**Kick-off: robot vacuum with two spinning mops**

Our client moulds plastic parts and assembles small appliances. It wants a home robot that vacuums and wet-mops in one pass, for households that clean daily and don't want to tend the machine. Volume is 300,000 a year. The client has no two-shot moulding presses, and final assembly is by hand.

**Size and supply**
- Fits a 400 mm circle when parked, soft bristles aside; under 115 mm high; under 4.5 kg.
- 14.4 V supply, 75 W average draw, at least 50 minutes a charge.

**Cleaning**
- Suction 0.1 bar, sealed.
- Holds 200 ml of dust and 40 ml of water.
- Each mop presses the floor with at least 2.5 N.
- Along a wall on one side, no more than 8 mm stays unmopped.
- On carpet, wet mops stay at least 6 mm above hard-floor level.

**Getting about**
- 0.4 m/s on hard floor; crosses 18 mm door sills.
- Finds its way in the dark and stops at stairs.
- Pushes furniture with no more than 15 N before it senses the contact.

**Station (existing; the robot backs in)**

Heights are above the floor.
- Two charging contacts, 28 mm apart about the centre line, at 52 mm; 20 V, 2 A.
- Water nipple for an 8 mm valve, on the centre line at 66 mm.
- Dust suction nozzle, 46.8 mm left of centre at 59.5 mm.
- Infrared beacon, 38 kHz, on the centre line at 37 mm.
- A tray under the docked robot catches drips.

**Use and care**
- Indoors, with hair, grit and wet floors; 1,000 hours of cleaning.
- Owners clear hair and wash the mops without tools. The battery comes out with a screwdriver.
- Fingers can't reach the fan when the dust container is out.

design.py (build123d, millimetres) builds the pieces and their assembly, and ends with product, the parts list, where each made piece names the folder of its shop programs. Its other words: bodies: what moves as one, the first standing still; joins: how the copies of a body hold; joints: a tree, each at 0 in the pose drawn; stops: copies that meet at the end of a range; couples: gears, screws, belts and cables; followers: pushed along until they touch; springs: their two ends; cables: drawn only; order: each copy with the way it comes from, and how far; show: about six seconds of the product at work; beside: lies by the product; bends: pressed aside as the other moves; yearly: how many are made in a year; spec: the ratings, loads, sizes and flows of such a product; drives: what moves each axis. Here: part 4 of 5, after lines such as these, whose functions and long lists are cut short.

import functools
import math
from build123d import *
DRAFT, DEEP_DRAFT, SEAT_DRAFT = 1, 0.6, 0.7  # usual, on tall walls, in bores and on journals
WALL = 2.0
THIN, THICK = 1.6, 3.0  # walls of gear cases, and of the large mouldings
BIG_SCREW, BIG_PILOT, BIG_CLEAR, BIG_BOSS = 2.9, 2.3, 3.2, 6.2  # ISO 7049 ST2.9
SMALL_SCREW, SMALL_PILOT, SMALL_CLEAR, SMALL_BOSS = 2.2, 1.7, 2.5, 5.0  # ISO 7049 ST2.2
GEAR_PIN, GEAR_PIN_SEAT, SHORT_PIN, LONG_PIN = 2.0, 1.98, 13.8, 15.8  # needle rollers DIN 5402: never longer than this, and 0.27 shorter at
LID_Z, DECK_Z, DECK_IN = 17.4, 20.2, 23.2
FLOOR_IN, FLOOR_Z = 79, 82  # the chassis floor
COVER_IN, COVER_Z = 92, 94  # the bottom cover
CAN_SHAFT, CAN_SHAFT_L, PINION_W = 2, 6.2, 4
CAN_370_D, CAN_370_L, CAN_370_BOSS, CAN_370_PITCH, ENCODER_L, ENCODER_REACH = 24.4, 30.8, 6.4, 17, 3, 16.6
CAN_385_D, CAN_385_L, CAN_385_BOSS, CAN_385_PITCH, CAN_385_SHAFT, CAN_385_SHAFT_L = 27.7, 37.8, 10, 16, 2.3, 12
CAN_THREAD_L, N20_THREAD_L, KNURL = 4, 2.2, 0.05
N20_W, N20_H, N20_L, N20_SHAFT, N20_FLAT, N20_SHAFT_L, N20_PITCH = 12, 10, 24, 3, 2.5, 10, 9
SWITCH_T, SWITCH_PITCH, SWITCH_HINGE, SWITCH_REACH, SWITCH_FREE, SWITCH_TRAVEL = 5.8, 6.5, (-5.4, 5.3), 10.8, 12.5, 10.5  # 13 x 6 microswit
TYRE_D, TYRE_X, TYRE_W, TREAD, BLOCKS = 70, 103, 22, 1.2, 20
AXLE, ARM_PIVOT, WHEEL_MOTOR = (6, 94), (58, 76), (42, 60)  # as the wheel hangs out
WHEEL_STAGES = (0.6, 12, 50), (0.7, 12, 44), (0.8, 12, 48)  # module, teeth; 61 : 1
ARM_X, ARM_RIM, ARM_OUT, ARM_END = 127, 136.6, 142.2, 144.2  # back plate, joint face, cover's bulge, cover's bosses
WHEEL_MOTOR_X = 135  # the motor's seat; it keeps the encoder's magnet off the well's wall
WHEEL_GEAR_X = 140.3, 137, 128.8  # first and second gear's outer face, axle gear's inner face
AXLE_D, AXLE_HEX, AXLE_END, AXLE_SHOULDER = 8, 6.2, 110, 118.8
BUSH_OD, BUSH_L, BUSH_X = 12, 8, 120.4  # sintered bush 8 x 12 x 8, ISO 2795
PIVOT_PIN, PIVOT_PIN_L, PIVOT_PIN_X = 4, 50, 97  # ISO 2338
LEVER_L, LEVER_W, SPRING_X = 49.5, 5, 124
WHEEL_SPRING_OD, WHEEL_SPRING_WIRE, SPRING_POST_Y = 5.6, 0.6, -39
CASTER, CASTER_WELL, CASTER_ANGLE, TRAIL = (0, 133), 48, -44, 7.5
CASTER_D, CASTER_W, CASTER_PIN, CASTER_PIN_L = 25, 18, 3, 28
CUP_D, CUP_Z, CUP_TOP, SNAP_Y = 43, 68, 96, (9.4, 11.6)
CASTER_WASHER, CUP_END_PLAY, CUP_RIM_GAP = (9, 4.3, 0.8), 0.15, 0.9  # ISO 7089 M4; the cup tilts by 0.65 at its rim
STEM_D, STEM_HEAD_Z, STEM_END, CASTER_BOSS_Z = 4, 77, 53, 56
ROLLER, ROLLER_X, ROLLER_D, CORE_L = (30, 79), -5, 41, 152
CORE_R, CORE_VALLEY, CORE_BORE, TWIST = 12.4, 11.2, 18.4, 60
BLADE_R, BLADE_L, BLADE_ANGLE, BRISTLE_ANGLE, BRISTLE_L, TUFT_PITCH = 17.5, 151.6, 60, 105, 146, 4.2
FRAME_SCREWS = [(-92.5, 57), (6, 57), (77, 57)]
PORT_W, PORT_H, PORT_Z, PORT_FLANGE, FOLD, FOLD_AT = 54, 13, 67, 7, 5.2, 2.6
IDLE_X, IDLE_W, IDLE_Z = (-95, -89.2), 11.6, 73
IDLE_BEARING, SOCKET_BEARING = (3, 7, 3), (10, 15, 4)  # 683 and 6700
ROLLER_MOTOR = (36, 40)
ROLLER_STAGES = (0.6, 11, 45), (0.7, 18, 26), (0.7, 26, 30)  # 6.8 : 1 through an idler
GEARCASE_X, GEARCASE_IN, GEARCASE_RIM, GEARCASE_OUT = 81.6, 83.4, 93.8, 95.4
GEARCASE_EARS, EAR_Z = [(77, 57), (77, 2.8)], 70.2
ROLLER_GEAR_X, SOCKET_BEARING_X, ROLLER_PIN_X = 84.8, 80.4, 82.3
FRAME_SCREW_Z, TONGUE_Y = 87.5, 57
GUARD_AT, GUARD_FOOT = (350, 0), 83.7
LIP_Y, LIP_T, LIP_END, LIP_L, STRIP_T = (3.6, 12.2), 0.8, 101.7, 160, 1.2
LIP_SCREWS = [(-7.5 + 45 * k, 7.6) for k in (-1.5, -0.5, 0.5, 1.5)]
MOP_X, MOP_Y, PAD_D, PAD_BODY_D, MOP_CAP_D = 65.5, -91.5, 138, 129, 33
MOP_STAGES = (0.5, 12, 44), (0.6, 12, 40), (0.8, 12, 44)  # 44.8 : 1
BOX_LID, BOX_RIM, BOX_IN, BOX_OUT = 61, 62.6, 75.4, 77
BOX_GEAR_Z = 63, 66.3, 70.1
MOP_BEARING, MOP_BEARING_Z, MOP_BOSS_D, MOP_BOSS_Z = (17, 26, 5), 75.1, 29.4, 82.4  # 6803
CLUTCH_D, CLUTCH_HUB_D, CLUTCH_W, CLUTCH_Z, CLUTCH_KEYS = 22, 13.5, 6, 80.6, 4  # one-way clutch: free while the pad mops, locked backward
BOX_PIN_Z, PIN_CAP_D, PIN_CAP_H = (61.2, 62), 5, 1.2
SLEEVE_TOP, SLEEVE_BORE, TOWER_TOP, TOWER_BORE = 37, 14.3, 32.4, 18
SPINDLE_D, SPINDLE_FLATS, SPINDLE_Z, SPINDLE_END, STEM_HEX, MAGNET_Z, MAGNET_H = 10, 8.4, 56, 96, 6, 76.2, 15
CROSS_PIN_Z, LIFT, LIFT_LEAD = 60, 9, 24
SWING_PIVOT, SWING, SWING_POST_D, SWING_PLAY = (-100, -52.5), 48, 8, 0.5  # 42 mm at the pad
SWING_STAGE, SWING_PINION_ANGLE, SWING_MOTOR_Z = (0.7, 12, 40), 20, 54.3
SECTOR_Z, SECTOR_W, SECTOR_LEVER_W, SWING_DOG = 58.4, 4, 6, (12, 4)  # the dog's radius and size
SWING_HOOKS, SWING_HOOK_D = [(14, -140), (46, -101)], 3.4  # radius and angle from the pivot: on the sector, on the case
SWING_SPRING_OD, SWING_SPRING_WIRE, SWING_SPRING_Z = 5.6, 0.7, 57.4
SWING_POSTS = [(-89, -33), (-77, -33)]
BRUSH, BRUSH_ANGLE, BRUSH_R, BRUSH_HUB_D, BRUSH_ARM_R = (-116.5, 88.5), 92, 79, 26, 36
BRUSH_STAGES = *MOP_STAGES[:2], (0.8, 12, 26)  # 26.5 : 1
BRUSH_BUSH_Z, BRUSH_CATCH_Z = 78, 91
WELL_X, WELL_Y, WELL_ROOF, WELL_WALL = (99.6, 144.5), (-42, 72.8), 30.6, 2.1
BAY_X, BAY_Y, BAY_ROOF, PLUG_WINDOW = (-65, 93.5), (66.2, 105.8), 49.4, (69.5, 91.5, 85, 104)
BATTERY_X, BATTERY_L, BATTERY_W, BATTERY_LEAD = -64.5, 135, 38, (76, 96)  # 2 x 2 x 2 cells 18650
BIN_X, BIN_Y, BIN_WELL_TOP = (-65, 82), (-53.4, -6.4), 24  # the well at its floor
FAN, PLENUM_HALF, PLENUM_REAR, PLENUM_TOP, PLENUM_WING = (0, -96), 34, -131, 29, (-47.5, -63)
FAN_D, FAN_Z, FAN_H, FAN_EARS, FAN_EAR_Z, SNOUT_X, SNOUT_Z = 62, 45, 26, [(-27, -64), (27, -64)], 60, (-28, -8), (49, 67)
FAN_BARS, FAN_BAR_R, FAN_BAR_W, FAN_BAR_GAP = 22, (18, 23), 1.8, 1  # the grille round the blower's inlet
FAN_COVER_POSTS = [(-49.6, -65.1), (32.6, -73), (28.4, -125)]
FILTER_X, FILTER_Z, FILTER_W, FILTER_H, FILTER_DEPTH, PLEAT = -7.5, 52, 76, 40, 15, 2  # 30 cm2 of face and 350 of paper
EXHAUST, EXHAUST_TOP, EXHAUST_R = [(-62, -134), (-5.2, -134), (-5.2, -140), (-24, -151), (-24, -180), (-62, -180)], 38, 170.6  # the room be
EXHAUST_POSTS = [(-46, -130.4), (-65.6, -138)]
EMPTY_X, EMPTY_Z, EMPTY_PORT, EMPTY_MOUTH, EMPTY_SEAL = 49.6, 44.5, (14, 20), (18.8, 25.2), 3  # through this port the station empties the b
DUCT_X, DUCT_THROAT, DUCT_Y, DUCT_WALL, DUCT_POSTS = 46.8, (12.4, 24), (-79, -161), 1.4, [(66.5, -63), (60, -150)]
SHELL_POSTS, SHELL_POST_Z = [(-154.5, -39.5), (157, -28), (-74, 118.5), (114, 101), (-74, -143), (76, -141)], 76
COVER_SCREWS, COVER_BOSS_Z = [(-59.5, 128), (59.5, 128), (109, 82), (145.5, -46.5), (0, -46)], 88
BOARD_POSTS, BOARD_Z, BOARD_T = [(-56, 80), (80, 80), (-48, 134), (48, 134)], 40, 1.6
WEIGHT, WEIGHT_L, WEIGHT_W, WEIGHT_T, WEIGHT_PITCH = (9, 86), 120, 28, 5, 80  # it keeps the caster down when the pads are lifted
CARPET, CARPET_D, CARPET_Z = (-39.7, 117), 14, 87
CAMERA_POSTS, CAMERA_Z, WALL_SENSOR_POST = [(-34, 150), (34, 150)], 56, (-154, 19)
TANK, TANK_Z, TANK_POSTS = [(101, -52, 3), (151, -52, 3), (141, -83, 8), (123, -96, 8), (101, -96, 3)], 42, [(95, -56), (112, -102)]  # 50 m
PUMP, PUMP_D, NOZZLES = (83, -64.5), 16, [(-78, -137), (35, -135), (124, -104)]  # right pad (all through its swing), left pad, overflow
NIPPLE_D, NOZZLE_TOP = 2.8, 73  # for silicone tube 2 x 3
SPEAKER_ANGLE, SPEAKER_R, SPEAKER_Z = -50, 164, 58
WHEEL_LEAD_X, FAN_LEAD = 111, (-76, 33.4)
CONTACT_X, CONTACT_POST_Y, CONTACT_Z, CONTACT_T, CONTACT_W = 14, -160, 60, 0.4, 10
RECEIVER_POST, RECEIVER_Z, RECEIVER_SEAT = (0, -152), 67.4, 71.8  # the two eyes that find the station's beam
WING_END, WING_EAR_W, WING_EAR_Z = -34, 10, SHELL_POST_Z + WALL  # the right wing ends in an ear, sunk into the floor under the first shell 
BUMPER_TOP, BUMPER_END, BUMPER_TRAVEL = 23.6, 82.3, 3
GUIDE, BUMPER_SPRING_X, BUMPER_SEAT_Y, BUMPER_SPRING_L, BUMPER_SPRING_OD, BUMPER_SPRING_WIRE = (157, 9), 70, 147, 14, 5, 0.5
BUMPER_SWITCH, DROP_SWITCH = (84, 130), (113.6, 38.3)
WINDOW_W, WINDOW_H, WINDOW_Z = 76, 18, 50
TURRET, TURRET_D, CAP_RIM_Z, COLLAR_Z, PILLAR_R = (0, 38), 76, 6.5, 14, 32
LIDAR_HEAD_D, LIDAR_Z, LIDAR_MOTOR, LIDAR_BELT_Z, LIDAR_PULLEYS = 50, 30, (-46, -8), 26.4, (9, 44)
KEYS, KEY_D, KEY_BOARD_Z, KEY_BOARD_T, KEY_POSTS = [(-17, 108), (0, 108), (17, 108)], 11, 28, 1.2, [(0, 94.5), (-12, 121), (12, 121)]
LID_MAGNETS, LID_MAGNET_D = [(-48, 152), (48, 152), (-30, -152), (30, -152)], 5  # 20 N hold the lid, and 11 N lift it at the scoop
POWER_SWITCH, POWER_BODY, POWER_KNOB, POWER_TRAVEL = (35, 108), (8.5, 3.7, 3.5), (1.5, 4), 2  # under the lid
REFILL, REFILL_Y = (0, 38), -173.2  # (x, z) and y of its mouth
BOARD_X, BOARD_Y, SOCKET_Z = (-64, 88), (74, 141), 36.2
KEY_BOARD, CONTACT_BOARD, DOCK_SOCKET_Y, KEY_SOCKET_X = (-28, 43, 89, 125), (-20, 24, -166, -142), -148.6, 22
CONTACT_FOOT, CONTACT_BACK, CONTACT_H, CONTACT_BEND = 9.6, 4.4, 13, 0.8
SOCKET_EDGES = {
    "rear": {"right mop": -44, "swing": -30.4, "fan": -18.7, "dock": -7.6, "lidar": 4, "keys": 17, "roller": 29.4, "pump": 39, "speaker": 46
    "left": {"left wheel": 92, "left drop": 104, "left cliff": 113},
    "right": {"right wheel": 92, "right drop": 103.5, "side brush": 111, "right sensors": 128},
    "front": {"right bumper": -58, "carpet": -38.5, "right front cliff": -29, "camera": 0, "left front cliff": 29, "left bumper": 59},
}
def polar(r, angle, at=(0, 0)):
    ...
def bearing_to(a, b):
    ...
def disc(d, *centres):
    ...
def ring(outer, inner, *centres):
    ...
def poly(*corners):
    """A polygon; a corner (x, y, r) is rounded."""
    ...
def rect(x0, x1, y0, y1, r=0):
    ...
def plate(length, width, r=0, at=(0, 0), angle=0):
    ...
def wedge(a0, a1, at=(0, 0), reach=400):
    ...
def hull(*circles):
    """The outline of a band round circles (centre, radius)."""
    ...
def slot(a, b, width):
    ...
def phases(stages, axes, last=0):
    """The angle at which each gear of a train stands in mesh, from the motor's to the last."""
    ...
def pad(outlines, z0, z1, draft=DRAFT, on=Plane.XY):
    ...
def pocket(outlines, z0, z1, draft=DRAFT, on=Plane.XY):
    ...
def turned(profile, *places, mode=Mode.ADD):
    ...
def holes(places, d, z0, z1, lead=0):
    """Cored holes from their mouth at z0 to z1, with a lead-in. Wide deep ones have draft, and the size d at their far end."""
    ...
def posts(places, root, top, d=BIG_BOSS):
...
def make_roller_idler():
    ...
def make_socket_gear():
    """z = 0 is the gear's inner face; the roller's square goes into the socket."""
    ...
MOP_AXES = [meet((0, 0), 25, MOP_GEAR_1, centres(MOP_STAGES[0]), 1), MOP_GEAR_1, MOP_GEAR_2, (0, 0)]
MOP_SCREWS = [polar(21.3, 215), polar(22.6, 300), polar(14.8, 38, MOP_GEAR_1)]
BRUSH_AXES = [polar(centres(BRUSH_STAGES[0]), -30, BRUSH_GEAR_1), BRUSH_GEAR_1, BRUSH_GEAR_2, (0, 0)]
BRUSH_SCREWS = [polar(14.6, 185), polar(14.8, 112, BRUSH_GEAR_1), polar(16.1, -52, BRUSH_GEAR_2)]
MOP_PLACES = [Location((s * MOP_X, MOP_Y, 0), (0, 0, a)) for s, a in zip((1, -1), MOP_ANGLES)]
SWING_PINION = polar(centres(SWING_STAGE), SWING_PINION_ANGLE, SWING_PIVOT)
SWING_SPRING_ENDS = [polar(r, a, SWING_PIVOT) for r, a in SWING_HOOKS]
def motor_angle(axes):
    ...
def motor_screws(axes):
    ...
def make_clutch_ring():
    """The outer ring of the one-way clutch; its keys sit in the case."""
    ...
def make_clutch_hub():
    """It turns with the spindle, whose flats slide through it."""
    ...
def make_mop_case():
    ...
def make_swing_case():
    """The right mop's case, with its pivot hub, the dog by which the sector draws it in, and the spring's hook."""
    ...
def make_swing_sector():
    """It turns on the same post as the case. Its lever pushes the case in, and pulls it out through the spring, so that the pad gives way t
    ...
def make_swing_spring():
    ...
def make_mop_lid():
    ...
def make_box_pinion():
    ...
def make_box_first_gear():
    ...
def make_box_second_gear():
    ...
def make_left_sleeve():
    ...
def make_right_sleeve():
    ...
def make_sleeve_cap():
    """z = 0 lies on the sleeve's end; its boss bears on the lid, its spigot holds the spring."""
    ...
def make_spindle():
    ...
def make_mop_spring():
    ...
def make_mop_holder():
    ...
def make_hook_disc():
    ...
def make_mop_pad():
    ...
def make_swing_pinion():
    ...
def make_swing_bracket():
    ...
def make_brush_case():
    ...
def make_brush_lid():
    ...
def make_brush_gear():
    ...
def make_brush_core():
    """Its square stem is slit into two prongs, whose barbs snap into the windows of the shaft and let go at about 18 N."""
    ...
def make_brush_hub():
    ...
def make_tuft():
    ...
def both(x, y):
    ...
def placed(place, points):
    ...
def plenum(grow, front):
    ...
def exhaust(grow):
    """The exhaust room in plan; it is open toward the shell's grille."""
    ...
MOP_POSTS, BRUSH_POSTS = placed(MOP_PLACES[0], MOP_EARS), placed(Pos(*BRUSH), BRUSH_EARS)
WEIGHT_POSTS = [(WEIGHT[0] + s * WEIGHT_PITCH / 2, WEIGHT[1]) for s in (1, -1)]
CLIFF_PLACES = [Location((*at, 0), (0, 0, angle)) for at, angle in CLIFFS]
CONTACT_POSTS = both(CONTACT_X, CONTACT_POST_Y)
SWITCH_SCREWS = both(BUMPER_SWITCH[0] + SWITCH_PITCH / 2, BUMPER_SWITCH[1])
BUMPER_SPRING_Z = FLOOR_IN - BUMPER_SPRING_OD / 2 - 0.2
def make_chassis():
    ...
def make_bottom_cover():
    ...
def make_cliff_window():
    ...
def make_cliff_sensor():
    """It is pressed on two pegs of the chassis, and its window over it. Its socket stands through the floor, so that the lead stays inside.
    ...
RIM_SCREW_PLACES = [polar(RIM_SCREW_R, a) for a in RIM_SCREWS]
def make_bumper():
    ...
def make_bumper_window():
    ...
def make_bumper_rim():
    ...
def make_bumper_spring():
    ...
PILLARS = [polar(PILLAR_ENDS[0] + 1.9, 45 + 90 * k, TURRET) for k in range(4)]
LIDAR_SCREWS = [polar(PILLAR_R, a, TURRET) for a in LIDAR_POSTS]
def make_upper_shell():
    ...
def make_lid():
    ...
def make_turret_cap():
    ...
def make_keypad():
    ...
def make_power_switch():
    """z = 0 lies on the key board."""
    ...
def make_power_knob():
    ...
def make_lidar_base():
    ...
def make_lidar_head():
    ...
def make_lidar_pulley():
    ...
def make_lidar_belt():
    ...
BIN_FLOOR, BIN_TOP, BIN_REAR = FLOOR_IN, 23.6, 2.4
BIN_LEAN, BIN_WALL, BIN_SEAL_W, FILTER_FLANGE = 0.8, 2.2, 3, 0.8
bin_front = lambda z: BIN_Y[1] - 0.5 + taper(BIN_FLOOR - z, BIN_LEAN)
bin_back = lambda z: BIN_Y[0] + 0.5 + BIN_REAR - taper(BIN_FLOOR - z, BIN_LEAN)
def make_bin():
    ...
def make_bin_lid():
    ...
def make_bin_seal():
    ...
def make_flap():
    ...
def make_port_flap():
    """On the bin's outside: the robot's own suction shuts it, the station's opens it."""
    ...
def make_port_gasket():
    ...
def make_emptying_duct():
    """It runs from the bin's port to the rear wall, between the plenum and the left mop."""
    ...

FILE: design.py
def make_filter():
    """z = 0 lies on the bin's outside; the pleats stand into the bin, behind a screen that keeps hair and fluff off them. The gasket holds its flange against the suction."""
    folds = [PLEAT * (k + 0.25) for k in range(-int(FILTER_W / 2 / PLEAT) + 1, int(FILTER_W / 2 / PLEAT) - 1)]
    with BuildPart() as cartridge:
        pad(plate(FILTER_W + 0.26, FILTER_H + 0.26, 2), 0, -FILTER_DEPTH - 1.5, 2.5 * DRAFT)
        pad(plate(FILTER_W + 10, FILTER_H + 10, 3) - plate(FILTER_W - 2, FILTER_H - 2, 1), 0, FILTER_FLANGE, 0)
        pocket([plate(0.7, FILTER_H - 4, 0, (x, 0)) for x in folds], 0, 1.5 - FILTER_DEPTH, 0)
        pocket([plate(0.7, FILTER_H - 4, 0, (x + PLEAT / 2, 0)) for x in folds], -FILTER_DEPTH, -1.5, 0)
        pocket([plate(17, 17.4, 0.5, (18 * i, 18.4 * j)) for i in (-1.5, -0.5, 0.5, 1.5) for j in (-0.5, 0.5)], -FILTER_DEPTH, -FILTER_DEPTH - 1.5, 0)
    return cartridge.part


def make_filter_gasket():
    with BuildPart() as gasket:
        pad(plate(FILTER_W + 10, FILTER_H + 10, 3) - plate(FILTER_W + 0.4, FILTER_H + 0.4, 2), 0, 3, 0)
    return gasket.part


def snout(grow):
    return rect(SNOUT_X[0] - grow, SNOUT_X[1] + grow, SNOUT_Z[0] - grow, SNOUT_Z[1] + grow, 1.5)


def make_blower():
    """The scroll, with its inlet toward -z, its motor toward +z and its outlet to the rear."""
    with BuildPart() as blower:
        turned([(0, FAN_Z), (FAN_D / 2, FAN_Z, 3), (FAN_D / 2, FAN_Z + FAN_H, 3), (18, FAN_Z + FAN_H), (18, FLOOR_IN - WALL), (0, FLOOR_IN - WALL)], FAN)
        pad(snout(0), -FAN[1], -PLENUM_REAR + 6, 0, Plane.XZ)
        pad([slot(p, polar(26, bearing_to(FAN, p), FAN), 7) for p in FAN_EARS], FAN_EAR_Z, FAN_EAR_Z - WALL, 0)
        pocket(disc(FAN_D - 4, FAN), FAN_Z + 2, FAN_Z + 20, 0)
        pocket(snout(-1.6), -FAN[1] + 4, -PLENUM_REAR + 7, 0, Plane.XZ)
        pocket(disc(27, FAN), FAN_Z, FAN_Z + 2, 0)
        pocket(disc(3.04, FAN), FAN_Z + 20, FAN_Z + 30, 0)
        pocket(disc(BIG_CLEAR, *FAN_EARS), FAN_EAR_Z, FAN_EAR_Z - WALL, 0)
    return blower.part


def make_impeller():
    with BuildPart() as impeller:
        turned([(0, FAN_Z + 6), (3, FAN_Z + 6, 1), (8, FAN_Z + 13), (24, FAN_Z + 13), (24, FAN_Z + 14), (12, FAN_Z + 14), (12, FAN_Z + 19.8), (1.5, FAN_Z + 19.8), (1.5, FAN_Z + 29.9), (0, FAN_Z + 29.9)])
        pad(ring(48, 27), FAN_Z + 3, FAN_Z + 4, 0)
        pad([Rot(Z=40 * k) * (ring(33, 31.4, (9, 14)) & ring(47.6, 17) & wedge(-60, 35)) for k in range(9)], FAN_Z + 4, FAN_Z + 13, 0)
    return impeller.part


def make_fan_seat():
    with BuildPart() as seat:
        turned([(12, FLOOR_IN), (20.2, FLOOR_IN), (20.2, FLOOR_IN - 6), (17.5, FLOOR_IN - 6), (17.5, FLOOR_IN - WALL), (12, FLOOR_IN - WALL)])
    return seat.part


def make_snout_gasket():
    with BuildPart() as gasket:
        pad(snout(2.3) - snout(0), 0, 4, 0)
    return gasket.part

def make_fan_cover():
    wall = BIN_Y[0] - 2.45
    with BuildPart() as cover:
        tongue = rect(FILTER_X - FILTER_W / 2 - 0.6, FILTER_X + FILTER_W / 2 + 0.6, wall, BIN_Y[0] - 0.55)
        pad(plenum(2.4, wall) + disc(8, *FAN_COVER_POSTS) + tongue, PLENUM_TOP, PLENUM_TOP - THICK, 0)
        pad(plenum(0.3, wall - 3) - plenum(-1.2, wall) - disc(8, FAN_COVER_POSTS[1]), PLENUM_TOP, PLENUM_TOP + 2.4, 0)
        pad(tongue, PLENUM_TOP, FILTER_Z - FILTER_H / 2)  # closes the top of the filter's window
        pad(rect(SNOUT_X[0] - 1.9, SNOUT_X[1] + 1.9, PLENUM_REAR - 2.4, PLENUM_REAR - 0.1), PLENUM_TOP, SNOUT_Z[0] - 1.5)  # and of the outlet's notch
        pad(plate(2.4, 3.3, 0, (-PLENUM_HALF - 1.2, FAN_LEAD[0])), PLENUM_TOP, FAN_LEAD[1] - 1.55, 0)  # and of the lead's
        pad([rib(*[polar(r, 360 * k / FAN_BARS, FAN) for r in FAN_BAR_R], FAN_BAR_W) for k in range(FAN_BARS)], PLENUM_TOP, FAN_Z - FAN_BAR_GAP)  # keeps fingers off the impeller while the bin is out
        holes(FAN_COVER_POSTS, BIG_CLEAR, PLENUM_TOP - THICK, PLENUM_TOP)
    return cover.part


def make_exhaust_cover():
    inside = disc(2 * EXHAUST_R - 0.8) - plenum(2.9, BIN_Y[0])
    with BuildPart() as cover:
        pad((exhaust(2.2) & inside) + disc(7, *EXHAUST_POSTS), EXHAUST_TOP, EXHAUST_TOP - WALL, 0)
        pad((exhaust(0.2) - exhaust(-1.2)) & inside, EXHAUST_TOP, EXHAUST_TOP + 2, 0)
        holes(EXHAUST_POSTS, BIG_CLEAR, EXHAUST_TOP - WALL, EXHAUST_TOP)
    return cover.part


# ======== Water ========
TANK_PORTS = [(110, -63), (110, -86), (130, -74)]  # to the pump, from the refill valve, and the vent, through which the surplus runs out into the station's tray


def tank_plan(inset):
    return Face(poly(*TANK).wire().offset_2d(-inset)) if inset else poly(*TANK)


def make_tank():
    with BuildPart() as tank:
        pad(tank_plan(0), TANK_Z, FLOOR_IN - 0.4)
        pad([hull((p, 3.4), (polar(7, bearing_to(p, (118, -74)), p), 4)) for p in TANK_POSTS], TANK_Z, TANK_Z + WALL, 0)
        pocket(tank_plan(THIN), TANK_Z, FLOOR_IN - 2)
        holes(TANK_POSTS, BIG_CLEAR, TANK_Z, TANK_Z + WALL)
    return tank.part


def make_tank_lid():
    with BuildPart() as lid:
        pad(tank_plan(0), TANK_Z, TANK_Z - THIN, 0)
        pad(tank_plan(THIN + 0.1) - tank_plan(THIN + 1.2), TANK_Z, TANK_Z + 1.5, 0)
        posts(TANK_PORTS, TANK_Z - THIN, TANK_Z - 6, NIPPLE_D)
        posts(TANK_PORTS[:1], TANK_Z, TANK_Z + 12, 4.3)  # takes the dip tube
        pocket(disc(2, TANK_PORTS[0]), TANK_Z + 12, TANK_Z - 6, SEAT_DRAFT)
        pocket(disc(1.7, *TANK_PORTS[1:]), TANK_Z, TANK_Z - 6, SEAT_DRAFT)
    return lid.part


def make_dip_tube():
    """It ends 1.5 above the tank's floor."""
    return make_ring(6, 4, 26)


PUMP_PORTS = [polar(4.6, a, PUMP) for a in (30, 150, 270)]


def make_pump():
    with BuildPart() as pump:
        pad(disc(PUMP_D, PUMP), FLOOR_IN, FLOOR_IN - 19, 0)
        pad(plate(PUMP_D + 1, PUMP_D + 1, 4, PUMP), FLOOR_IN - 19, FLOOR_IN - 31, 0)
        pad(ring(NIPPLE_D, 1.5, *PUMP_PORTS), FLOOR_IN - 31, FLOOR_IN - 35, 0)
    return pump.part


def make_refill_valve():
    """z = 0 is its mouth; the barb points to +z."""
    with BuildPart() as valve:
        turned([(0.8, 0), (4, 0), (4, 9), (NIPPLE_D / 2, 9), (NIPPLE_D / 2, 14), (0.8, 14)])
    return valve.part


# ======== Electrics ========
BOARD_OUTLINE = [(BOARD_X[0], BOARD_Y[0], 2), (BOARD_X[1], BOARD_Y[0], 2), (BOARD_X[1], BOARD_Y[1] - 21, 2), (BOARD_X[1] - 21, BOARD_Y[1], 2), (BOARD_X[0], BOARD_Y[1], 2)]


def bare_board(outline, screws, d, thickness):
    """Boards lie upside down in the robot, so each is drawn mirrored in x."""
    with BuildPart() as board:
        pad(poly(*[(-x, *rest) for x, *rest in outline]), 0, thickness, 0)
        pocket(disc(d, *[(-x, y) for x, y in screws]), 0, thickness, 0)
    return board.part


def corners(x0, x1, y0, y1):
    return [(x0, y0, 2), (x1, y0, 2), (x1, y1, 2), (x0, y1, 2)]


def make_main_board():
    with BuildPart() as board:
        add(bare_board(BOARD_OUTLINE, BOARD_POSTS, BIG_CLEAR, BOARD_T))
        pocket(disc(3, (-SOCKET_EDGES["rear"]["fan"], BOARD_Y[0] + 4.6)), 0, BOARD_T, 0)  # for the peg of the fan's Micro-Fit socket
    return board.part


def make_key_board():
    return bare_board(corners(*KEY_BOARD), KEY_POSTS, 2.7, KEY_BOARD_T)


CONTACT_OUTLINE = [*corners(*CONTACT_BOARD)[:3], (0, CONTACT_BOARD[3], 2), (CONTACT_BOARD[0], CONTACT_BOARD[3] - 12.4, 2)]


def make_contact_board():
    return bare_board(CONTACT_OUTLINE, CONTACT_POSTS, BIG_CLEAR, KEY_BOARD_T)


@functools.cache
def make_contact():
    """The foot lies on z = 0 with its hole at the origin; the face rises at -y."""
    t, y = CONTACT_T, -CONTACT_FOOT
    with BuildPart() as contact:
        pad(poly((CONTACT_BACK, 0), (y, 0, CONTACT_BEND + t), (y, CONTACT_H), (y + t, CONTACT_H), (y + t, t, CONTACT_BEND), (CONTACT_BACK, t)), -CONTACT_W / 2, CONTACT_W / 2, 0, Plane.YZ)
        pocket(disc(BIG_CLEAR), 0, t, 0)
    return contact.part


def make_counterweight():
    with BuildPart() as weight:
        pad(plate(WEIGHT_L, WEIGHT_W, 3) - disc(SMALL_BOSS + 0.6, *both(WEIGHT_PITCH / 2, 0)), 0, WEIGHT_T, 0)
    return weight.part


def make_battery():
    with BuildPart() as pack:
        pad(plate(BATTERY_W, BATTERY_W, 9), 0, BATTERY_L, 0)
        pad(rect(-4, 16, -6, 8, 2), BATTERY_L, BATTERY_L + 8, 0)  # protection board, where the lead starts
    return pack.part


def make_camera():
    """A camera between two line lasers."""
    y = CAMERA_POSTS[0][1]
    with BuildPart() as module:
        pad(rect(-30, 30, y - 4, y + 9, 1.5), CAMERA_Z - 13, CAMERA_Z, 0)
        pad(slot(*CAMERA_POSTS, 7), CAMERA_Z - WALL, CAMERA_Z, 0)
        pad(disc(8, (0, WINDOW_Z)) + disc(6, (-22, WINDOW_Z), (22, WINDOW_Z)), -y - 9, -y - 11.5, 0, Plane.XZ)
        pocket(disc(BIG_CLEAR, *CAMERA_POSTS), CAMERA_Z - WALL, CAMERA_Z, 0)
    return module.part


def make_wall_sensor():
    x, y = WALL_SENSOR_POST
    with BuildPart() as sensor:
        pad(rect(x - 6, x + 2, y + 6, y + 22, 1), CAMERA_Z - 10, CAMERA_Z, 0)
        pad(slot((x, y), (x - 2, y + 9), 7), CAMERA_Z - WALL, CAMERA_Z, 0)
        pad(disc(4, (y + 10, CAMERA_Z - 5), (y + 18, CAMERA_Z - 5)), x - 6, x - 7, 0, Plane.YZ)
        pocket(disc(BIG_CLEAR, (x, y)), CAMERA_Z - WALL, CAMERA_Z, 0)
    return sensor.part


def make_dock_receiver():
    x, y = RECEIVER_POST
    with BuildPart() as receiver:
        pad(rect(x - 9, x + 9, y - 16, y - 6, 1), RECEIVER_SEAT - 8.8, RECEIVER_SEAT, 0)
        pad(slot((x, y), (x, y - 8), 7), RECEIVER_SEAT - WALL, RECEIVER_SEAT, 0)
        pad(disc(4.4, *both(4.5, RECEIVER_Z)), 16 - y, 17.6 - y, 0, Plane.XZ)
        pocket(disc(BIG_CLEAR, (x, y)), RECEIVER_SEAT - WALL, RECEIVER_SEAT, 0)
    return receiver.part


def make_carpet_sensor():
    with BuildPart() as sensor:
        turned([(0, 0), (6, 0), (6, 10, 0.5), (4.6, 10), (4.4, 9.4), (0, 9.4)])
    return sensor.part


def make_speaker():
    """z = 0 is the rim's front."""
    with BuildPart() as speaker:
        turned([(0, -1.2), (4, -1.6), (11.6, -0.5), (12, 0), (14, 0), (14, -1.5), (10, -1.5), (8.6, -3), (6.7, -3), (6.7, -5, 0.5), (0, -5)])
    return speaker.part


# ======== Places ========
def along_x(x, at, way=1, angle=0):
    """Puts a piece at (x, y, z) with its z along +x or -x; the angle runs from +y to +z."""
    return Plane((x, *at), (0, *polar(1, angle)), (way, 0, 0)).location


def along_y(y, at, way=1):
    return Plane((at[0], y, at[1]), (1, 0, 0), (0, way, 0)).location


def along_z(z, at=(0, 0), way=1, angle=0):
    return Plane((*at, z), (*polar(1, angle), 0), (0, 0, way)).location


def on_bin(x, y, z, way):
    """A place on the bin's leaning front (1) or rear (-1) wall, with z outward."""
    return Plane((x, y, z), (1, 0, 0), (0, *[k * v for k, v in zip((way, 1), polar(1, BIN_LEAN))])).location


SIDES = {"left": 1, "right": -1}
WHEEL_PHASES, ROLLER_PHASES = phases(WHEEL_STAGES, WHEEL_AXES), phases(ROLLER_STAGES, ROLLER_AXES, BLADE_ANGLE)
MOP_PHASES, BRUSH_PHASES = phases(MOP_STAGES, MOP_AXES), phases(BRUSH_STAGES, BRUSH_AXES, BRUSH_ANGLE)
BOXES = [(place, MOP_AXES, MOP_SCREWS, MOP_PHASES) for place in MOP_PLACES] + [(Pos(*BRUSH), BRUSH_AXES, BRUSH_SCREWS, BRUSH_PHASES)]
CASTER_PLACE = along_z(0, CASTER, 1, CASTER_ANGLE)
SWITCH_PLACES = [along_z(z - SWITCH_T * (s > 0), (s * x, y), s, 90 - 90 * s) for (x, y), z in ((DROP_SWITCH, WELL_ROOF), (BUMPER_SWITCH, FLOOR_IN)) for s in (1, -1)]
DROP_PRESSED = 3.6  # the lever's slope against the arm's pin with the wheel out: 1.65 of its 1.95 mm
LEVER_SLOPES = DROP_PRESSED, DROP_PRESSED, SWITCH_FREE, SWITCH_FREE
WHEEL_SPRING_FROM = (SPRING_POST_Y + 2, WELL_ROOF - WHEEL_SPRING_OD / 2 - 0.4)
GUARD_PLACE = along_z(-GUARD_FOOT, GUARD_AT, 1, -90)
BUMPER_SPRING_Y = BUMPER_SEAT_Y - BUMPER_SPRING_L
LIDAR_MOTOR_AT = placed(Pos(*TURRET), [LIDAR_MOTOR])[0]
SWING_PHASE = SWING_PINION_ANGLE + 180 + 180 / SWING_STAGE[1]
SWING_SPRING_PLACE = along_z(SWING_SPRING_Z, SWING_SPRING_ENDS[0], 1, bearing_to(*SWING_SPRING_ENDS)) * along_x(SWING_HOOK_D / 2 + 0.1, (0, 0))
SOCKETS = {name: {"rear": ((v, BOARD_Y[0]), -90), "front": ((v, BOARD_Y[1]), 90), "left": ((BOARD_X[1], v), 0), "right": ((BOARD_X[0], v), 180)}[edge]
           for edge, row in SOCKET_EDGES.items() for name, v in row.items()}  # mouth, and the way it faces


if __name__ == "__main__":
    both_sides, big, small = (1, -1), make_tapping_screw(BIG_SCREW, 9.5), make_tapping_screw(SMALL_SCREW, 6.5)
    assembly = Compound(children=[
        # Body
        Location() * make_chassis(),  # Chassis-1
        Location() * make_bottom_cover(),  # Bottom cover-1
        *[along_z(COVER_BOSS_Z + 1.8, p) * big for p in COVER_SCREWS],  # Cover screw
        *[place * make_cliff_window() for place in CLIFF_PLACES],  # Cliff window
        *[place * make_cliff_sensor() for place in CLIFF_PLACES],  # Cliff sensor
        along_z(CARPET_Z - 10, CARPET) * make_carpet_sensor(),  # Carpet sensor-1
        Location() * make_upper_shell(),  # Upper shell-1
        *[along_z(WING_EAR_Z + THIN if p == SHELL_POSTS[0] else SHELL_POST_Z + WALL, p) * big for p in SHELL_POSTS],  # Shell screw
        Location() * make_lid(),  # Lid-1
        *[along_z(z, p) * make_ring(LID_MAGNET_D, 0, 3) for z in (DECK_IN + 0.3, DECK_IN - 2.8) for p in LID_MAGNETS],  # Lid magnet
        along_z(0, TURRET) * make_turret_cap(),  # Turret cap-1
        *[along_z(COLLAR_Z + WALL, p) * make_tapping_screw(SMALL_SCREW, 9.5) for p in PILLARS],  # Turret screw
        Location() * make_keypad(),  # Keypad-1
        # Bumper
        Location() * make_bumper(),  # Bumper-1
        Location() * make_bumper_window(),  # Bumper window-1
        Location() * make_bumper_rim(),  # Bumper rim-1
        *[along_z(BUMPER_END + 1.3, p) * small for p in RIM_SCREW_PLACES],  # Rim screw
        *[along_y(BUMPER_SPRING_Y, p) * make_bumper_spring() for p in both(BUMPER_SPRING_X, BUMPER_SPRING_Z)],  # Bumper spring
        *[place * make_switch() for place in SWITCH_PLACES],  # Switch
        *[place * along_z(0, SWITCH_HINGE, 1, a) * make_switch_lever() for place, a in zip(SWITCH_PLACES, LEVER_SLOPES)],  # Switch lever
        *[along_z(FLOOR_IN - SWITCH_T, p, -1) * make_tapping_screw(1.9, 9.5) for p in SWITCH_SCREWS],  # Switch screw
        # Drive wheels, left then right
        along_x(0, (0, 0)) * make_left_arm(),  # Left arm-1
        along_x(0, (0, 0)) * make_right_arm(),  # Right arm-1
        along_x(0, (0, 0)) * make_left_arm_cover(),  # Left arm cover-1
        along_x(0, (0, 0)) * make_right_arm_cover(),  # Right arm cover-1
        *[along_x(s * (ARM_RIM + THIN), p, s) * small for s in both_sides for p in ARM_SCREWS],  # Arm screw
        *[along_x(s * PIVOT_PIN_X, ARM_PIVOT, s) * make_pin(PIVOT_PIN, PIVOT_PIN_L) for s in both_sides],  # Arm pivot
        *[along_x(s * WHEEL_MOTOR_X, WHEEL_MOTOR, s, WHEEL_MOTOR_ANGLE + 90 - 90 * s) * make_motor_370() for s in both_sides],  # Wheel motor
        *[along_x(s * WHEEL_MOTOR_X, WHEEL_MOTOR, s) * make_rotor_370() for s in both_sides],  # Wheel rotor
        *[along_x(s * (WHEEL_MOTOR_X + THIN), p, s) * make_machine_screw(3, 5) for s in both_sides for p in WHEEL_MOTOR_SCREWS],  # Wheel motor screw
        *[along_x(s * (WHEEL_MOTOR_X + CAN_SHAFT_L - PINION_W), WHEEL_MOTOR, s, WHEEL_PHASES[0]) * make_wheel_pinion() for s in both_sides],  # Wheel pinion
        *[along_x(s * WHEEL_GEAR_X[0], WHEEL_GEAR_1, -s, WHEEL_PHASES[1]) * make_wheel_first_gear() for s in both_sides],  # Wheel first gear
        *[along_x(s * WHEEL_GEAR_X[1], WHEEL_GEAR_2, -s, WHEEL_PHASES[2]) * make_wheel_second_gear() for s in both_sides],  # Wheel second gear
        *[along_x(s * WHEEL_GEAR_X[2], AXLE, s) * make_axle_gear() for s in both_sides],  # Axle gear
        *[along_x(s * ARM_OUT, WHEEL_GEAR_1, -s) * make_pin(GEAR_PIN, SHORT_PIN) for s in both_sides],  # Wheel first pin
        *[along_x(s * ARM_OUT, WHEEL_GEAR_2, -s) * make_pin(GEAR_PIN, LONG_PIN) for s in both_sides],  # Wheel second pin
        *[along_x(s * BUSH_X, AXLE, s) * make_ring(BUSH_OD, AXLE_D, BUSH_L) for s in both_sides],  # Axle bush
        *[along_x(s * TYRE_X, AXLE, s) * make_hub() for s in both_sides],  # Hub
        *[along_x(s * TYRE_X, AXLE, s) * make_tyre() for s in both_sides],  # Tyre
        *[along_x(s * (AXLE_END - 2), AXLE, -s) * big for s in both_sides],  # Hub screw
        *[along_y(WHEEL_SPRING_FROM[0], p) * make_wheel_spring() for p in both(SPRING_X, WHEEL_SPRING_FROM[1])],  # Wheel spring
        # Caster
        CASTER_PLACE * make_caster_cup(),  # Caster cup-1
        CASTER_PLACE * along_y(0, (TRAIL, CASTER_AXLE_Z)) * make_caster_roller(),  # Caster roller-1
        CASTER_PLACE * along_y(-CASTER_PIN_L / 2, (TRAIL, CASTER_AXLE_Z)) * make_pin(CASTER_PIN, CASTER_PIN_L),  # Caster axle-1
        along_z(STEM_HEAD_Z, CASTER) * make_caster_stem(),  # Caster stem-1
        along_z(CUP_Z - CASTER_WASHER[2], CASTER) * make_ring(*CASTER_WASHER),  # Caster washer-1
        along_z(CASTER_BOSS_Z - 0.78, CASTER) * make_e_clip(),  # Caster clip-1
        # Roller
        Location() * make_roller_chamber(),  # Roller chamber-1
        Location() * make_roller_frame(),  # Roller frame-1
        *[along_z(FRAME_SCREW_Z, p) * big for p in FRAME_SCREWS],  # Frame screw
        GUARD_PLACE * make_roller_guard(),  # Roller guard-1
        GUARD_PLACE * make_guard_wire(),  # Guard wire-1
        GUARD_PLACE * make_guard_lip(),  # Guard lip-1
        GUARD_PLACE * make_lip_strip(),  # Lip strip-1
        *[GUARD_PLACE * along_z(COVER_Z + LIP_T + STRIP_T, p) * small for p in LIP_SCREWS],  # Lip screw
        along_y(0, (ROLLER_X, PORT_Z), -1) * make_bellows(),  # Bellows-1
        along_x(ROLLER_X, ROLLER, 1, BLADE_ANGLE) * make_roller_core(),  # Roller core-1
        *[along_x(ROLLER_X, ROLLER, 1, BLADE_ANGLE + TWIST / 2 + 90 * k) * make_blade() for k in range(4)],  # Blade
        *[along_x(ROLLER_X, ROLLER, 1, BRISTLE_ANGLE + 180 * k) * make_bristle_strip() for k in range(2)],  # Bristle strip
        along_x(ROLLER_X + CORE_L / 2, ROLLER, 1, BLADE_ANGLE) * make_drive_cap(),  # Drive cap-1
        along_x(ROLLER_X - CORE_L / 2, ROLLER, -1, BLADE_ANGLE) * make_idle_cap(),  # Idle cap-1
        along_x(IDLE_X[1] - IDLE_BEARING[2], ROLLER) * make_pin(IDLE_BEARING[0], 10),  # Idle pin-1
        along_x(IDLE_X[1], ROLLER, -1) * make_bearing_inner(*IDLE_BEARING),  # Idle bearing inner-1
        along_x(IDLE_X[1], ROLLER, -1) * make_bearing_outer(*IDLE_BEARING),  # Idle bearing outer-1
        along_x(IDLE_X[1], ROLLER, -1, 180) * make_idle_block(),  # Idle block-1
        along_x(0, (0, 0)) * make_roller_gear_case(),  # Roller gear case-1
        along_x(0, (0, 0)) * make_roller_gear_cover(),  # Roller gear cover-1
        *[along_x(GEARCASE_OUT, p) * small for p in GEARCASE_SCREWS],  # Gear cover screw
        *[along_z(EAR_Z - 2.25, p, -1) * big for p in GEARCASE_EARS],  # Gear case screw
        along_x(GEARCASE_X, ROLLER_MOTOR, 1, ROLLER_MOTOR_ANGLE) * make_motor_385(),  # Roller motor-1
        along_x(GEARCASE_X, ROLLER_MOTOR) * make_rotor_385(),  # Roller rotor-1
        *[along_x(GEARCASE_IN, p) * make_machine_screw(2.5, 5) for p in ROLLER_MOTOR_SCREWS],  # Roller motor screw
        along_x(GEARCASE_X + CAN_385_SHAFT_L - PINION_W, ROLLER_MOTOR, 1, ROLLER_PHASES[0]) * make_roller_pinion(),  # Roller pinion-1
        along_x(GEARCASE_X + CAN_385_SHAFT_L, ROLLER_GEAR, -1, ROLLER_PHASES[1]) * make_roller_gear(),  # Roller gear-1
        along_x(ROLLER_GEAR_X, ROLLER_IDLER, 1, ROLLER_PHASES[2]) * make_roller_idler(),  # Roller idler-1
        along_x(ROLLER_GEAR_X, ROLLER, 1, BLADE_ANGLE) * make_socket_gear(),  # Socket gear-1
        *[along_x(ROLLER_PIN_X, p) * make_pin(GEAR_PIN, SHORT_PIN) for p in (ROLLER_GEAR, ROLLER_IDLER)],  # Roller gear pin
        along_x(SOCKET_BEARING_X, ROLLER) * make_bearing_inner(*SOCKET_BEARING),  # Socket bearing inner-1
        along_x(SOCKET_BEARING_X, ROLLER) * make_bearing_outer(*SOCKET_BEARING),  # Socket bearing outer-1
        along_x(ROLLER_GEAR_X + 4.9, ROLLER) * make_ring(8, 4, 4),  # Socket bush-1
        # Gear boxes: left mop, right mop, side brush
        MOP_PLACES[0] * make_mop_case(),  # Mop case-1
        MOP_PLACES[1] * make_swing_case(),  # Swing case-1
        along_z(0, BRUSH) * make_brush_case(),  # Brush case-1
        *[place * make_mop_lid() for place in MOP_PLACES],  # Mop lid
        along_z(0, BRUSH) * make_brush_lid(),  # Brush lid-1
        *[place * along_z(BOX_LID, p, -1) * small for place, _, screws, _ in BOXES for p in screws],  # Box screw
        *[along_z(BOX_RIM, p, -1) * big for p in MOP_POSTS + BRUSH_POSTS],  # Box mounting screw
        *[place * along_z(BOX_LID, MOP_AXES[0], 1, motor_angle(MOP_AXES) + turn) * make_motor_370() for place, turn in zip(MOP_PLACES, (0, 180))],  # Mop motor
        *[place * along_z(BOX_LID, MOP_AXES[0]) * make_rotor_370() for place in MOP_PLACES],  # Mop rotor
        Pos(*BRUSH) * along_z(BOX_LID, BRUSH_AXES[0], 1, motor_angle(BRUSH_AXES)) * make_motor_500(),  # Brush motor-1
        Pos(*BRUSH) * along_z(BOX_LID, BRUSH_AXES[0]) * make_rotor_500(),  # Brush rotor-1
        *[place * along_z(BOX_RIM, p) * make_machine_screw(3, 5) for place, axes, _, _ in BOXES for p in motor_screws(axes)],  # Box motor screw
        *[place * along_z(BOX_LID + CAN_SHAFT_L - PINION_W, axes[0], 1, turn[0]) * make_box_pinion() for place, axes, _, turn in BOXES],  # Box pinion
        *[place * along_z(BOX_GEAR_Z[0], axes[1], 1, turn[1]) * make_box_first_gear() for place, axes, _, turn in BOXES],  # Box first gear
        *[place * along_z(BOX_GEAR_Z[1], axes[2], 1, turn[2]) * make_box_second_gear() for place, axes, _, turn in BOXES],  # Box second gear
        *[place * along_z(z, p) * make_pin(GEAR_PIN, LONG_PIN) for place, axes, _, _ in BOXES for p, z in zip(axes[1:], BOX_PIN_Z)],  # Box pin
        # Mops
        MOP_PLACES[0] * make_left_sleeve(),  # Left sleeve-1
        MOP_PLACES[1] * make_right_sleeve(),  # Right sleeve-1
        *[place * along_z(SLEEVE_TOP) * make_sleeve_cap() for place in MOP_PLACES],  # Sleeve cap
        *[place * along_z(MOP_BEARING_Z) * make_bearing_inner(*MOP_BEARING) for place in MOP_PLACES],  # Mop bearing inner
        *[place * along_z(MOP_BEARING_Z) * make_bearing_outer(*MOP_BEARING) for place in MOP_PLACES],  # Mop bearing outer
        *[place * along_z(CLUTCH_Z) * make_clutch_ring() for place in MOP_PLACES],  # Clutch ring
        *[place * along_z(CLUTCH_Z) * make_clutch_hub() for place in MOP_PLACES],  # Clutch hub
        *[place * along_z(SLEEVE_TOP + 0.4) * make_mop_spring() for place in MOP_PLACES],  # Mop spring
        *[place * make_spindle() for place in MOP_PLACES],  # Spindle
        *[place * along_x(-SHORT_PIN / 2, (0, CROSS_PIN_Z)) * make_pin(GEAR_PIN, SHORT_PIN) for place in MOP_PLACES],  # Cross pin
        *[place * along_z(MAGNET_Z - MAGNET_H) * make_ring(5, 0, MAGNET_H) for place in MOP_PLACES],  # Spindle magnet
        *[place * make_mop_holder() for place in MOP_PLACES],  # Mop holder
        *[place * along_z(MAGNET_Z) * make_pin(3, 16) for place in MOP_PLACES],  # Holder pin
        *[place * make_hook_disc() for place in MOP_PLACES],  # Hook disc
        *[along_z(0, (s * MOP_X, MOP_Y), 1, 20 - 35 * s) * make_mop_pad() for s in both_sides],  # Mop pad
        along_z(0, SWING_PIVOT) * make_swing_sector(),  # Swing sector-1
        SWING_SPRING_PLACE * make_swing_spring(),  # Swing spring-1

        along_z(SECTOR_Z - 1.2, SWING_PIVOT) * make_ring(12, 4.3, 1),  # Swing washer-1
        along_z(SECTOR_Z - 1.2, SWING_PIVOT, -1) * big,  # Swing screw-1
        Location() * make_swing_bracket(),  # Swing bracket-1
        *[along_z(SWING_MOTOR_Z, p, -1) * big for p in SWING_POSTS],  # Bracket screw
        along_z(SWING_MOTOR_Z, SWING_PINION, 1, 90) * make_gear_motor(),  # Swing motor-1
        along_z(SWING_MOTOR_Z, SWING_PINION, 1, SWING_PHASE) * make_gear_motor_shaft(),  # Swing shaft-1
        *[along_z(SWING_MOTOR_Z + 1.35, polar(s * N20_PITCH / 2, 90, SWING_PINION)) * make_machine_screw(1.6, 3) for s in both_sides],  # Swing motor screw
        along_z(SECTOR_Z - 0.2, SWING_PINION, 1, SWING_PHASE) * make_swing_pinion(),  # Swing pinion-1
        # Side brush
        along_z(0, BRUSH, 1, BRUSH_ANGLE) * make_brush_gear(),  # Brush gear-1
        along_z(BRUSH_BUSH_Z, BRUSH) * make_ring(BUSH_OD, AXLE_D, BUSH_L),  # Brush bush-1
        along_z(0, BRUSH, 1, BRUSH_ANGLE) * make_brush_core(),  # Brush core-1
        along_z(0, BRUSH, 1, BRUSH_ANGLE) * make_brush_hub(),  # Brush hub-1
        *[along_z(0, BRUSH, 1, BRUSH_ANGLE + 120 * k) * make_tuft() for k in range(3)],  # Tuft
        # Lidar
        along_z(0, TURRET) * make_lidar_base(),  # Lidar base-1
        along_z(0, TURRET) * make_lidar_head(),  # Lidar head-1
        along_z(0, LIDAR_MOTOR_AT) * make_lidar_pulley(),  # Lidar pulley-1
        along_z(0, TURRET) * make_lidar_belt(),  # Lidar belt-1
        *[along_z(LIDAR_Z + WALL, p) * big for p in LIDAR_SCREWS],  # Lidar screw
        # Air
        Location() * make_bin(),  # Bin-1
        Location() * make_bin_lid(),  # Bin lid-1
        along_z(BIN_TOP) * make_bin_seal(),  # Bin seal-1
        on_bin(ROLLER_X, bin_front(PORT_Z) - BIN_WALL - 0.5, PORT_Z, 1) * make_flap(),  # Flap-1
        on_bin(FILTER_X, bin_back(FILTER_Z), FILTER_Z, -1) * make_filter(),  # Filter-1
        on_bin(FILTER_X, bin_back(FILTER_Z), FILTER_Z, -1) * along_z(FILTER_FLANGE) * make_filter_gasket(),  # Filter gasket-1
        on_bin(EMPTY_X, bin_back(EMPTY_Z), EMPTY_Z, -1) * make_port_flap(),  # Port flap-1
        on_bin(EMPTY_X, bin_back(EMPTY_Z), EMPTY_Z, -1) * make_port_gasket(),  # Port gasket-1
        Location() * make_emptying_duct(),  # Emptying duct-1
        Location() * make_exhaust_cover(),  # Exhaust cover-1
        *[along_z(z, p, -1) * big for z, places in ((EMPTY_Z, DUCT_POSTS), (EXHAUST_TOP - WALL, EXHAUST_POSTS)) for p in places],  # Duct screw
        Location() * make_blower(),  # Blower-1
        along_z(0, FAN) * make_impeller(),  # Impeller-1
        *[along_z(FAN_EAR_Z - WALL, p, -1) * big for p in FAN_EARS],  # Blower screw
        along_z(0, FAN) * make_fan_seat(),  # Fan seat-1
        along_y(PLENUM_REAR + 0.6, (0, 0), -1) * make_snout_gasket(),  # Snout gasket-1
        Location() * make_fan_cover(),  # Fan cover-1
        *[along_z(PLENUM_TOP - THICK, p, -1) * big for p in FAN_COVER_POSTS],  # Fan cover screw
        # Water
        Location() * make_tank(),  # Tank-1
        Location() * make_tank_lid(),  # Tank lid-1
        along_z(FLOOR_IN - 3.5, TANK_PORTS[0], -1) * make_dip_tube(),  # Dip tube-1
        *[along_z(TANK_Z, p, -1) * big for p in TANK_POSTS],  # Tank screw
        Location() * make_pump(),  # Pump-1
        along_y(REFILL_Y, REFILL) * make_refill_valve(),  # Refill valve-1
        # Electrics
        along_x(BATTERY_X, (sum(BAY_Y) / 2, BAY_ROOF + 2.2 + BATTERY_W / 2)) * make_battery(),  # Battery-1
        along_z(BAY_ROOF - WEIGHT_T, WEIGHT) * make_counterweight(),  # Counterweight-1
        *[along_z(BAY_ROOF - WEIGHT_T - 0.8, p) * make_ring(9, 3.2, 0.8) for p in WEIGHT_POSTS],  # Weight washer
        *[along_z(BAY_ROOF - WEIGHT_T - 0.8, p, -1) * small for p in WEIGHT_POSTS],  # Weight screw
        along_z(BOARD_Z, (0, 0), -1, 180) * make_main_board(),  # Main board-1
        *[along_z(BOARD_Z - BOARD_T, p, -1) * big for p in BOARD_POSTS],  # Board screw
        along_z(KEY_BOARD_Z + KEY_BOARD_T, (0, 0), -1, 180) * make_key_board(),  # Key board-1
        *[along_z(KEY_BOARD_Z + KEY_BOARD_T, p) * small for p in KEY_POSTS],  # Key board screw
        along_z(KEY_BOARD_Z, POWER_SWITCH, -1) * make_power_switch(),  # Power switch-1
        along_z(KEY_BOARD_Z, POWER_SWITCH, -1) * Pos(POWER_TRAVEL / 2, 0) * make_power_knob(),  # Power knob-1
        along_z(CONTACT_Z, (0, 0), -1, 180) * make_contact_board(),  # Contact board-1
        *[along_z(CONTACT_Z - KEY_BOARD_T, p, -1, 180) * make_contact() for p in CONTACT_POSTS],  # Contact
        *[along_z(CONTACT_Z - KEY_BOARD_T - CONTACT_T, p, -1) * big for p in CONTACT_POSTS],  # Contact screw
        Location() * make_camera(),  # Camera-1
        Location() * make_wall_sensor(),  # Wall sensor-1
        *[along_z(CAMERA_Z - WALL, p, -1) * big for p in CAMERA_POSTS + [WALL_SENSOR_POST]],  # Sensor screw
        Location() * make_dock_receiver(),  # Dock receiver-1
        along_z(RECEIVER_SEAT - WALL, RECEIVER_POST, -1) * big,  # Receiver screw-1
        Rot(Z=SPEAKER_ANGLE) * along_x(SPEAKER_R, (0, SPEAKER_Z)) * make_speaker(),  # Speaker-1
    ])


# ======== The product ========
BLACK, DEEP_BLACK, WHITE, GEAR = "#303134 plastic", "#17181a plastic", "#f2f2f0 plastic", "#e8e4d8 plastic"
UP, DOWN, X, Y = [0, 0, 1], [0, 0, -1], [1, 0, 0], [0, 1, 0]


def copies(name, last, first=1):
    return [f"{name}-{k}" for k in range(first, last + 1)]


def nth(k, *names):
    return [f"{name}-{k}" for name in names]


def made(material, finish, *names, **words):
    return {name: {"folder": name.lower().replace(" ", "_"), "material": material, "finish": finish, **words} for name in names}


def standard(size, *names, **words):
    return {name: {"bought": size, **words} for name in names}


def unit(sold_as, parts, **words):
    """A bought unit: each of its parts with material, finish and grams."""
    return {name: {"bought": sold_as, "material": m, "finish": f, "grams": g, **(words if k == 0 else {})} for k, (name, (m, f, g)) in enumerate(parts.items())}


def tapped(d, pitch, apart, depth):
    return [{"male": False, "d": d, "pitch": pitch, "from": [s * apart / 2, 0, 0], "to": [s * apart / 2, 0, -depth]} for s in (1, -1)]


def motor(sold_as, name, grams, threads):
    return unit(sold_as, {f"{name} motor": ("steel", "zinc steel", grams - 0.7), f"{name} rotor": ("steel", "steel", 0.7)}, threads=threads)


def point(place, x=0, y=0, z=0):
    return [round(v, 3) for v in (place * Pos(x, y, z)).position]


def hinge(name, on, at, axis, **words):
    """A joint, and the body that it moves, have the same name."""
    return {"name": name, "type": "hinge", "on": on, "moves": name, "at": list(at), "axis": axis, **words}


def put(what, way=DOWN, travel=90, **words):
    return {"put": [what] if isinstance(what, str) else what, "from": way, "travel": travel, **words}


def group(name, first, *steps):
    return {"group": name, "steps": [{"put": [first] if isinstance(first, str) else first}, *steps]}


def train(name, on, places, axis, stages, parts):
    """The joints and couples of three spur stages. parts: the copies on the rotor, the two gears and the output, each beginning with its gear."""
    names = [f"{name} rotor", f"{name} first gear", f"{name} second gear", name]
    bodies.update(zip(names, parts))
    joints.extend(hinge(n, on, p, axis) for n, p in zip(names, places))
    couples.extend({"follows": names[k], "drive": names[k + 1], "ratio": -stages[k][2] / stages[k][1], "between": [parts[k][0], parts[k + 1][0]]} for k in (2, 1, 0))


def drive(joint, by, rated, limit, rpm, stages):
    """A motor's rated torque, its torque at the driver's current limit (N m) and its speed, through its gears at 90% a stage."""
    ratio, kept = math.prod(large / small for _, small, large in stages), 0.9 ** len(stages)
    return {"joint": joint, "by": by, "rated": round(rated * ratio * kept, 3), "peak": round(limit * ratio * kept, 2), "speed": round(6 * rpm / ratio)}


MOTOR_370 = "brushed DC motor 370, 12 V, 8200 rpm, 6 mN m, with knurled shaft and Hall encoder"
pieces = {
    **made("ABS", BLACK, "Chassis", "Bottom cover", "Roller chamber", "Roller frame", "Roller guard", "Roller gear case", "Roller gear cover", "Fan cover", "Swing bracket", "Lip strip"),
    **made("ABS", BLACK, "Mop case", "Brush case", "Mop lid", "Brush lid", "Bin lid", "Emptying duct", "Exhaust cover"),
    **made("PA6", BLACK, "Swing case"),
    **made("PA6-GF30", DEEP_BLACK, "Left arm", "Right arm", "Left arm cover", "Right arm cover"),
    **made("ABS", DEEP_BLACK, "Hub", "Idle block", "Drive cap", "Idle cap", "Caster cup"),
    **made("ABS", WHITE, "Upper shell", "Lid", "Turret cap", "Bumper", "Bumper rim"),
    **made("ABS", "#cfd0cc plastic", "Mop holder"),
    **made("ABS", "#1457e0 plastic", "Roller core"),
    **made("acetal (POM)", "#3b78f0 plastic", "Brush core"),
    **made("acetal (POM)", GEAR, "Wheel first gear", "Axle gear", "Roller pinion", "Roller idler", "Box first gear", "Left sleeve", "Right sleeve", "Brush gear", "Swing pinion", "Sleeve cap"),  # no journal swells
    **made("PA6", GEAR, "Wheel pinion", "Wheel second gear", "Roller gear", "Box pinion", "Box second gear", "Swing sector"),
    **made("PBT-GF30", GEAR, "Spindle"),
    **made("acetal (POM)", DEEP_BLACK, "Socket gear"),
    **made("PA6", DEEP_BLACK, "Caster roller"),
    **made("PC", "clear", "Cliff window", "Bin"),
    **made("PC", "#241418 plastic", "Bumper window"),
    **made("PP", "#dfe6e8 plastic", "Tank", "Tank lid"),
    **made("TPE", "#707074 rubber", "Tyre"),
    **made("TPU", "black rubber", "Blade", "Brush hub"),
    **made("TPE", "black rubber", "Bellows", "Fan seat", "Guard lip"),
    **made("silicone", "white rubber", "Keypad"),  # milky, so that the lamp shines through
    **made("rubber EPDM", "black rubber", "Flap", "Port flap"),
    **made("foam", "dark grey foam", "Filter gasket", "Port gasket", "Snout gasket", "Bin seal"),
    **made("spring steel", "steel", "Wheel spring", "Swing spring"),
    **made("stainless steel 304", "stainless steel", "Bumper spring", "Mop spring", "Guard wire"),
    **made("cold-heading steel C10C", "zinc steel", "Caster stem"),
    **made("steel DC01", "zinc steel", "Counterweight"),
    **made("brass C260", "nickel", "Contact"),
    **made("FR4", "green", "Main board", "Key board", "Contact board"),
    **standard("TAPPING 2.9x9.5", "Cover screw", "Shell screw", "Hub screw", "Frame screw", "Gear case screw", "Box mounting screw", "Swing screw", "Bracket screw", "Lidar screw",
               "Blower screw", "Fan cover screw", "Tank screw", "Board screw", "Sensor screw", "Duct screw", "Receiver screw", finish="blackened steel"),
    **standard("TAPPING 2.9x9.5", "Contact screw"),
    **standard("TAPPING 1.9x9.5", "Switch screw"),
    **standard("TAPPING 2.2x9.5", "Turret screw"),
    **standard("TAPPING 2.2x6.5", "Rim screw", "Arm screw", "Gear cover screw", "Box screw", "Key board screw", "Weight screw", "Lip screw", finish="blackened steel"),
    **standard("ISO7045 M3x5", "Wheel motor screw", "Box motor screw"),  # the motors' screws have a nylon locking patch
    **standard("ISO7045 M2.5x5", "Roller motor screw"),
    **standard("ISO7045 M1.6x3", "Swing motor screw"),
    **standard("needle roller DIN 5402 2 x 13.8", "Wheel first pin", "Roller gear pin", "Cross pin", material="bearing steel", finish="steel", grams=0.34),
    **standard("needle roller DIN 5402 2 x 15.8", "Wheel second pin", "Box pin", material="bearing steel", finish="steel", grams=0.39),
    **standard("ISO2338 3x10", "Idle pin"),
    **standard("ISO2338 3x16", "Holder pin"),
    **standard("ISO2338 3x28", "Caster axle"),
    **standard("ISO2338 4x50", "Arm pivot"),
    **standard("DIN6799 3.2", "Caster clip"),
    **standard("MAGNET 5x3", "Lid magnet"),
    **standard("MAGNET 5x15", "Spindle magnet"),  # about 4 N on the holder's pin, against 0.7 N for a wet pad
    **standard("ISO7089 M4", "Caster washer"),  # greased
    **unit("one-way roller clutch with keyed ring and double-D hub, 10 x 22 x 6, 0.6 N m", {"Clutch ring": ("acetal", "black plastic", 4), "Clutch hub": ("bearing steel", "steel", 3)}),
    **unit("slide switch SS12D00, 4 mm knob, 0.3 A", {"Power switch": ("steel", "zinc steel", 0.3), "Power knob": ("acetal", "black plastic", 0.05)}),
    **standard("BEARING 683", "Idle bearing inner", "Idle bearing outer"),
    **standard("BEARING 6803", "Mop bearing inner", "Mop bearing outer"),
    **unit("ball bearing 6700-2RS, 10 x 15 x 4", {"Socket bearing inner": ("bearing steel", "steel", 0.7), "Socket bearing outer": ("bearing steel", "steel", 1.2)}),
    **standard("large or penny washer ISO7093 M4, 12 x 1, zinc steel", "Swing washer", material="mild steel", finish="zinc steel", grams=0.77),
    **standard("large or penny washer ISO7093 M3, 9 x 0.8, zinc steel", "Weight washer", material="mild steel", finish="zinc steel", grams=0.35),
    **standard("sintered bronze bush 8 x 12 x 8", "Axle bush", "Brush bush", material="sintered bronze", finish="bronze", grams=3.3),
    **standard("sintered bronze bush 4 x 8 x 4", "Socket bush", material="sintered bronze", finish="bronze", grams=1),
    **motor(MOTOR_370, "Wheel", 55, tapped(3, 0.5, CAN_370_PITCH, CAN_THREAD_L)),
    **motor(MOTOR_370, "Mop", 55, tapped(3, 0.5, CAN_370_PITCH, CAN_THREAD_L)),
    **motor("brushed DC motor RS-385, 12 V, 10200 rpm, 10.5 mN m, with knurled shaft", "Roller", 75, tapped(2.5, 0.45, CAN_385_PITCH, CAN_THREAD_L)),
    **motor("flat brushed DC motor 500, 12 V, 5600 rpm, 2 mN m, with knurled shaft", "Brush", 45, tapped(3, 0.5, CAN_370_PITCH, CAN_THREAD_L)),
    **unit("gear motor GA12-N20, 12 V, 30 rpm, with Hall encoder", {"Swing motor": ("steel", "zinc steel", 11.3), "Swing shaft": ("steel", "steel", 0.7)}, threads=tapped(1.6, 0.35, N20_PITCH, N20_THREAD_L)),
    **unit("lever microswitch D2F size, 12.8 x 5.8, 1 A", {"Switch": ("pbt", "black plastic", 0.5), "Switch lever": ("stainless steel 301", "stainless steel", 0.1)}),
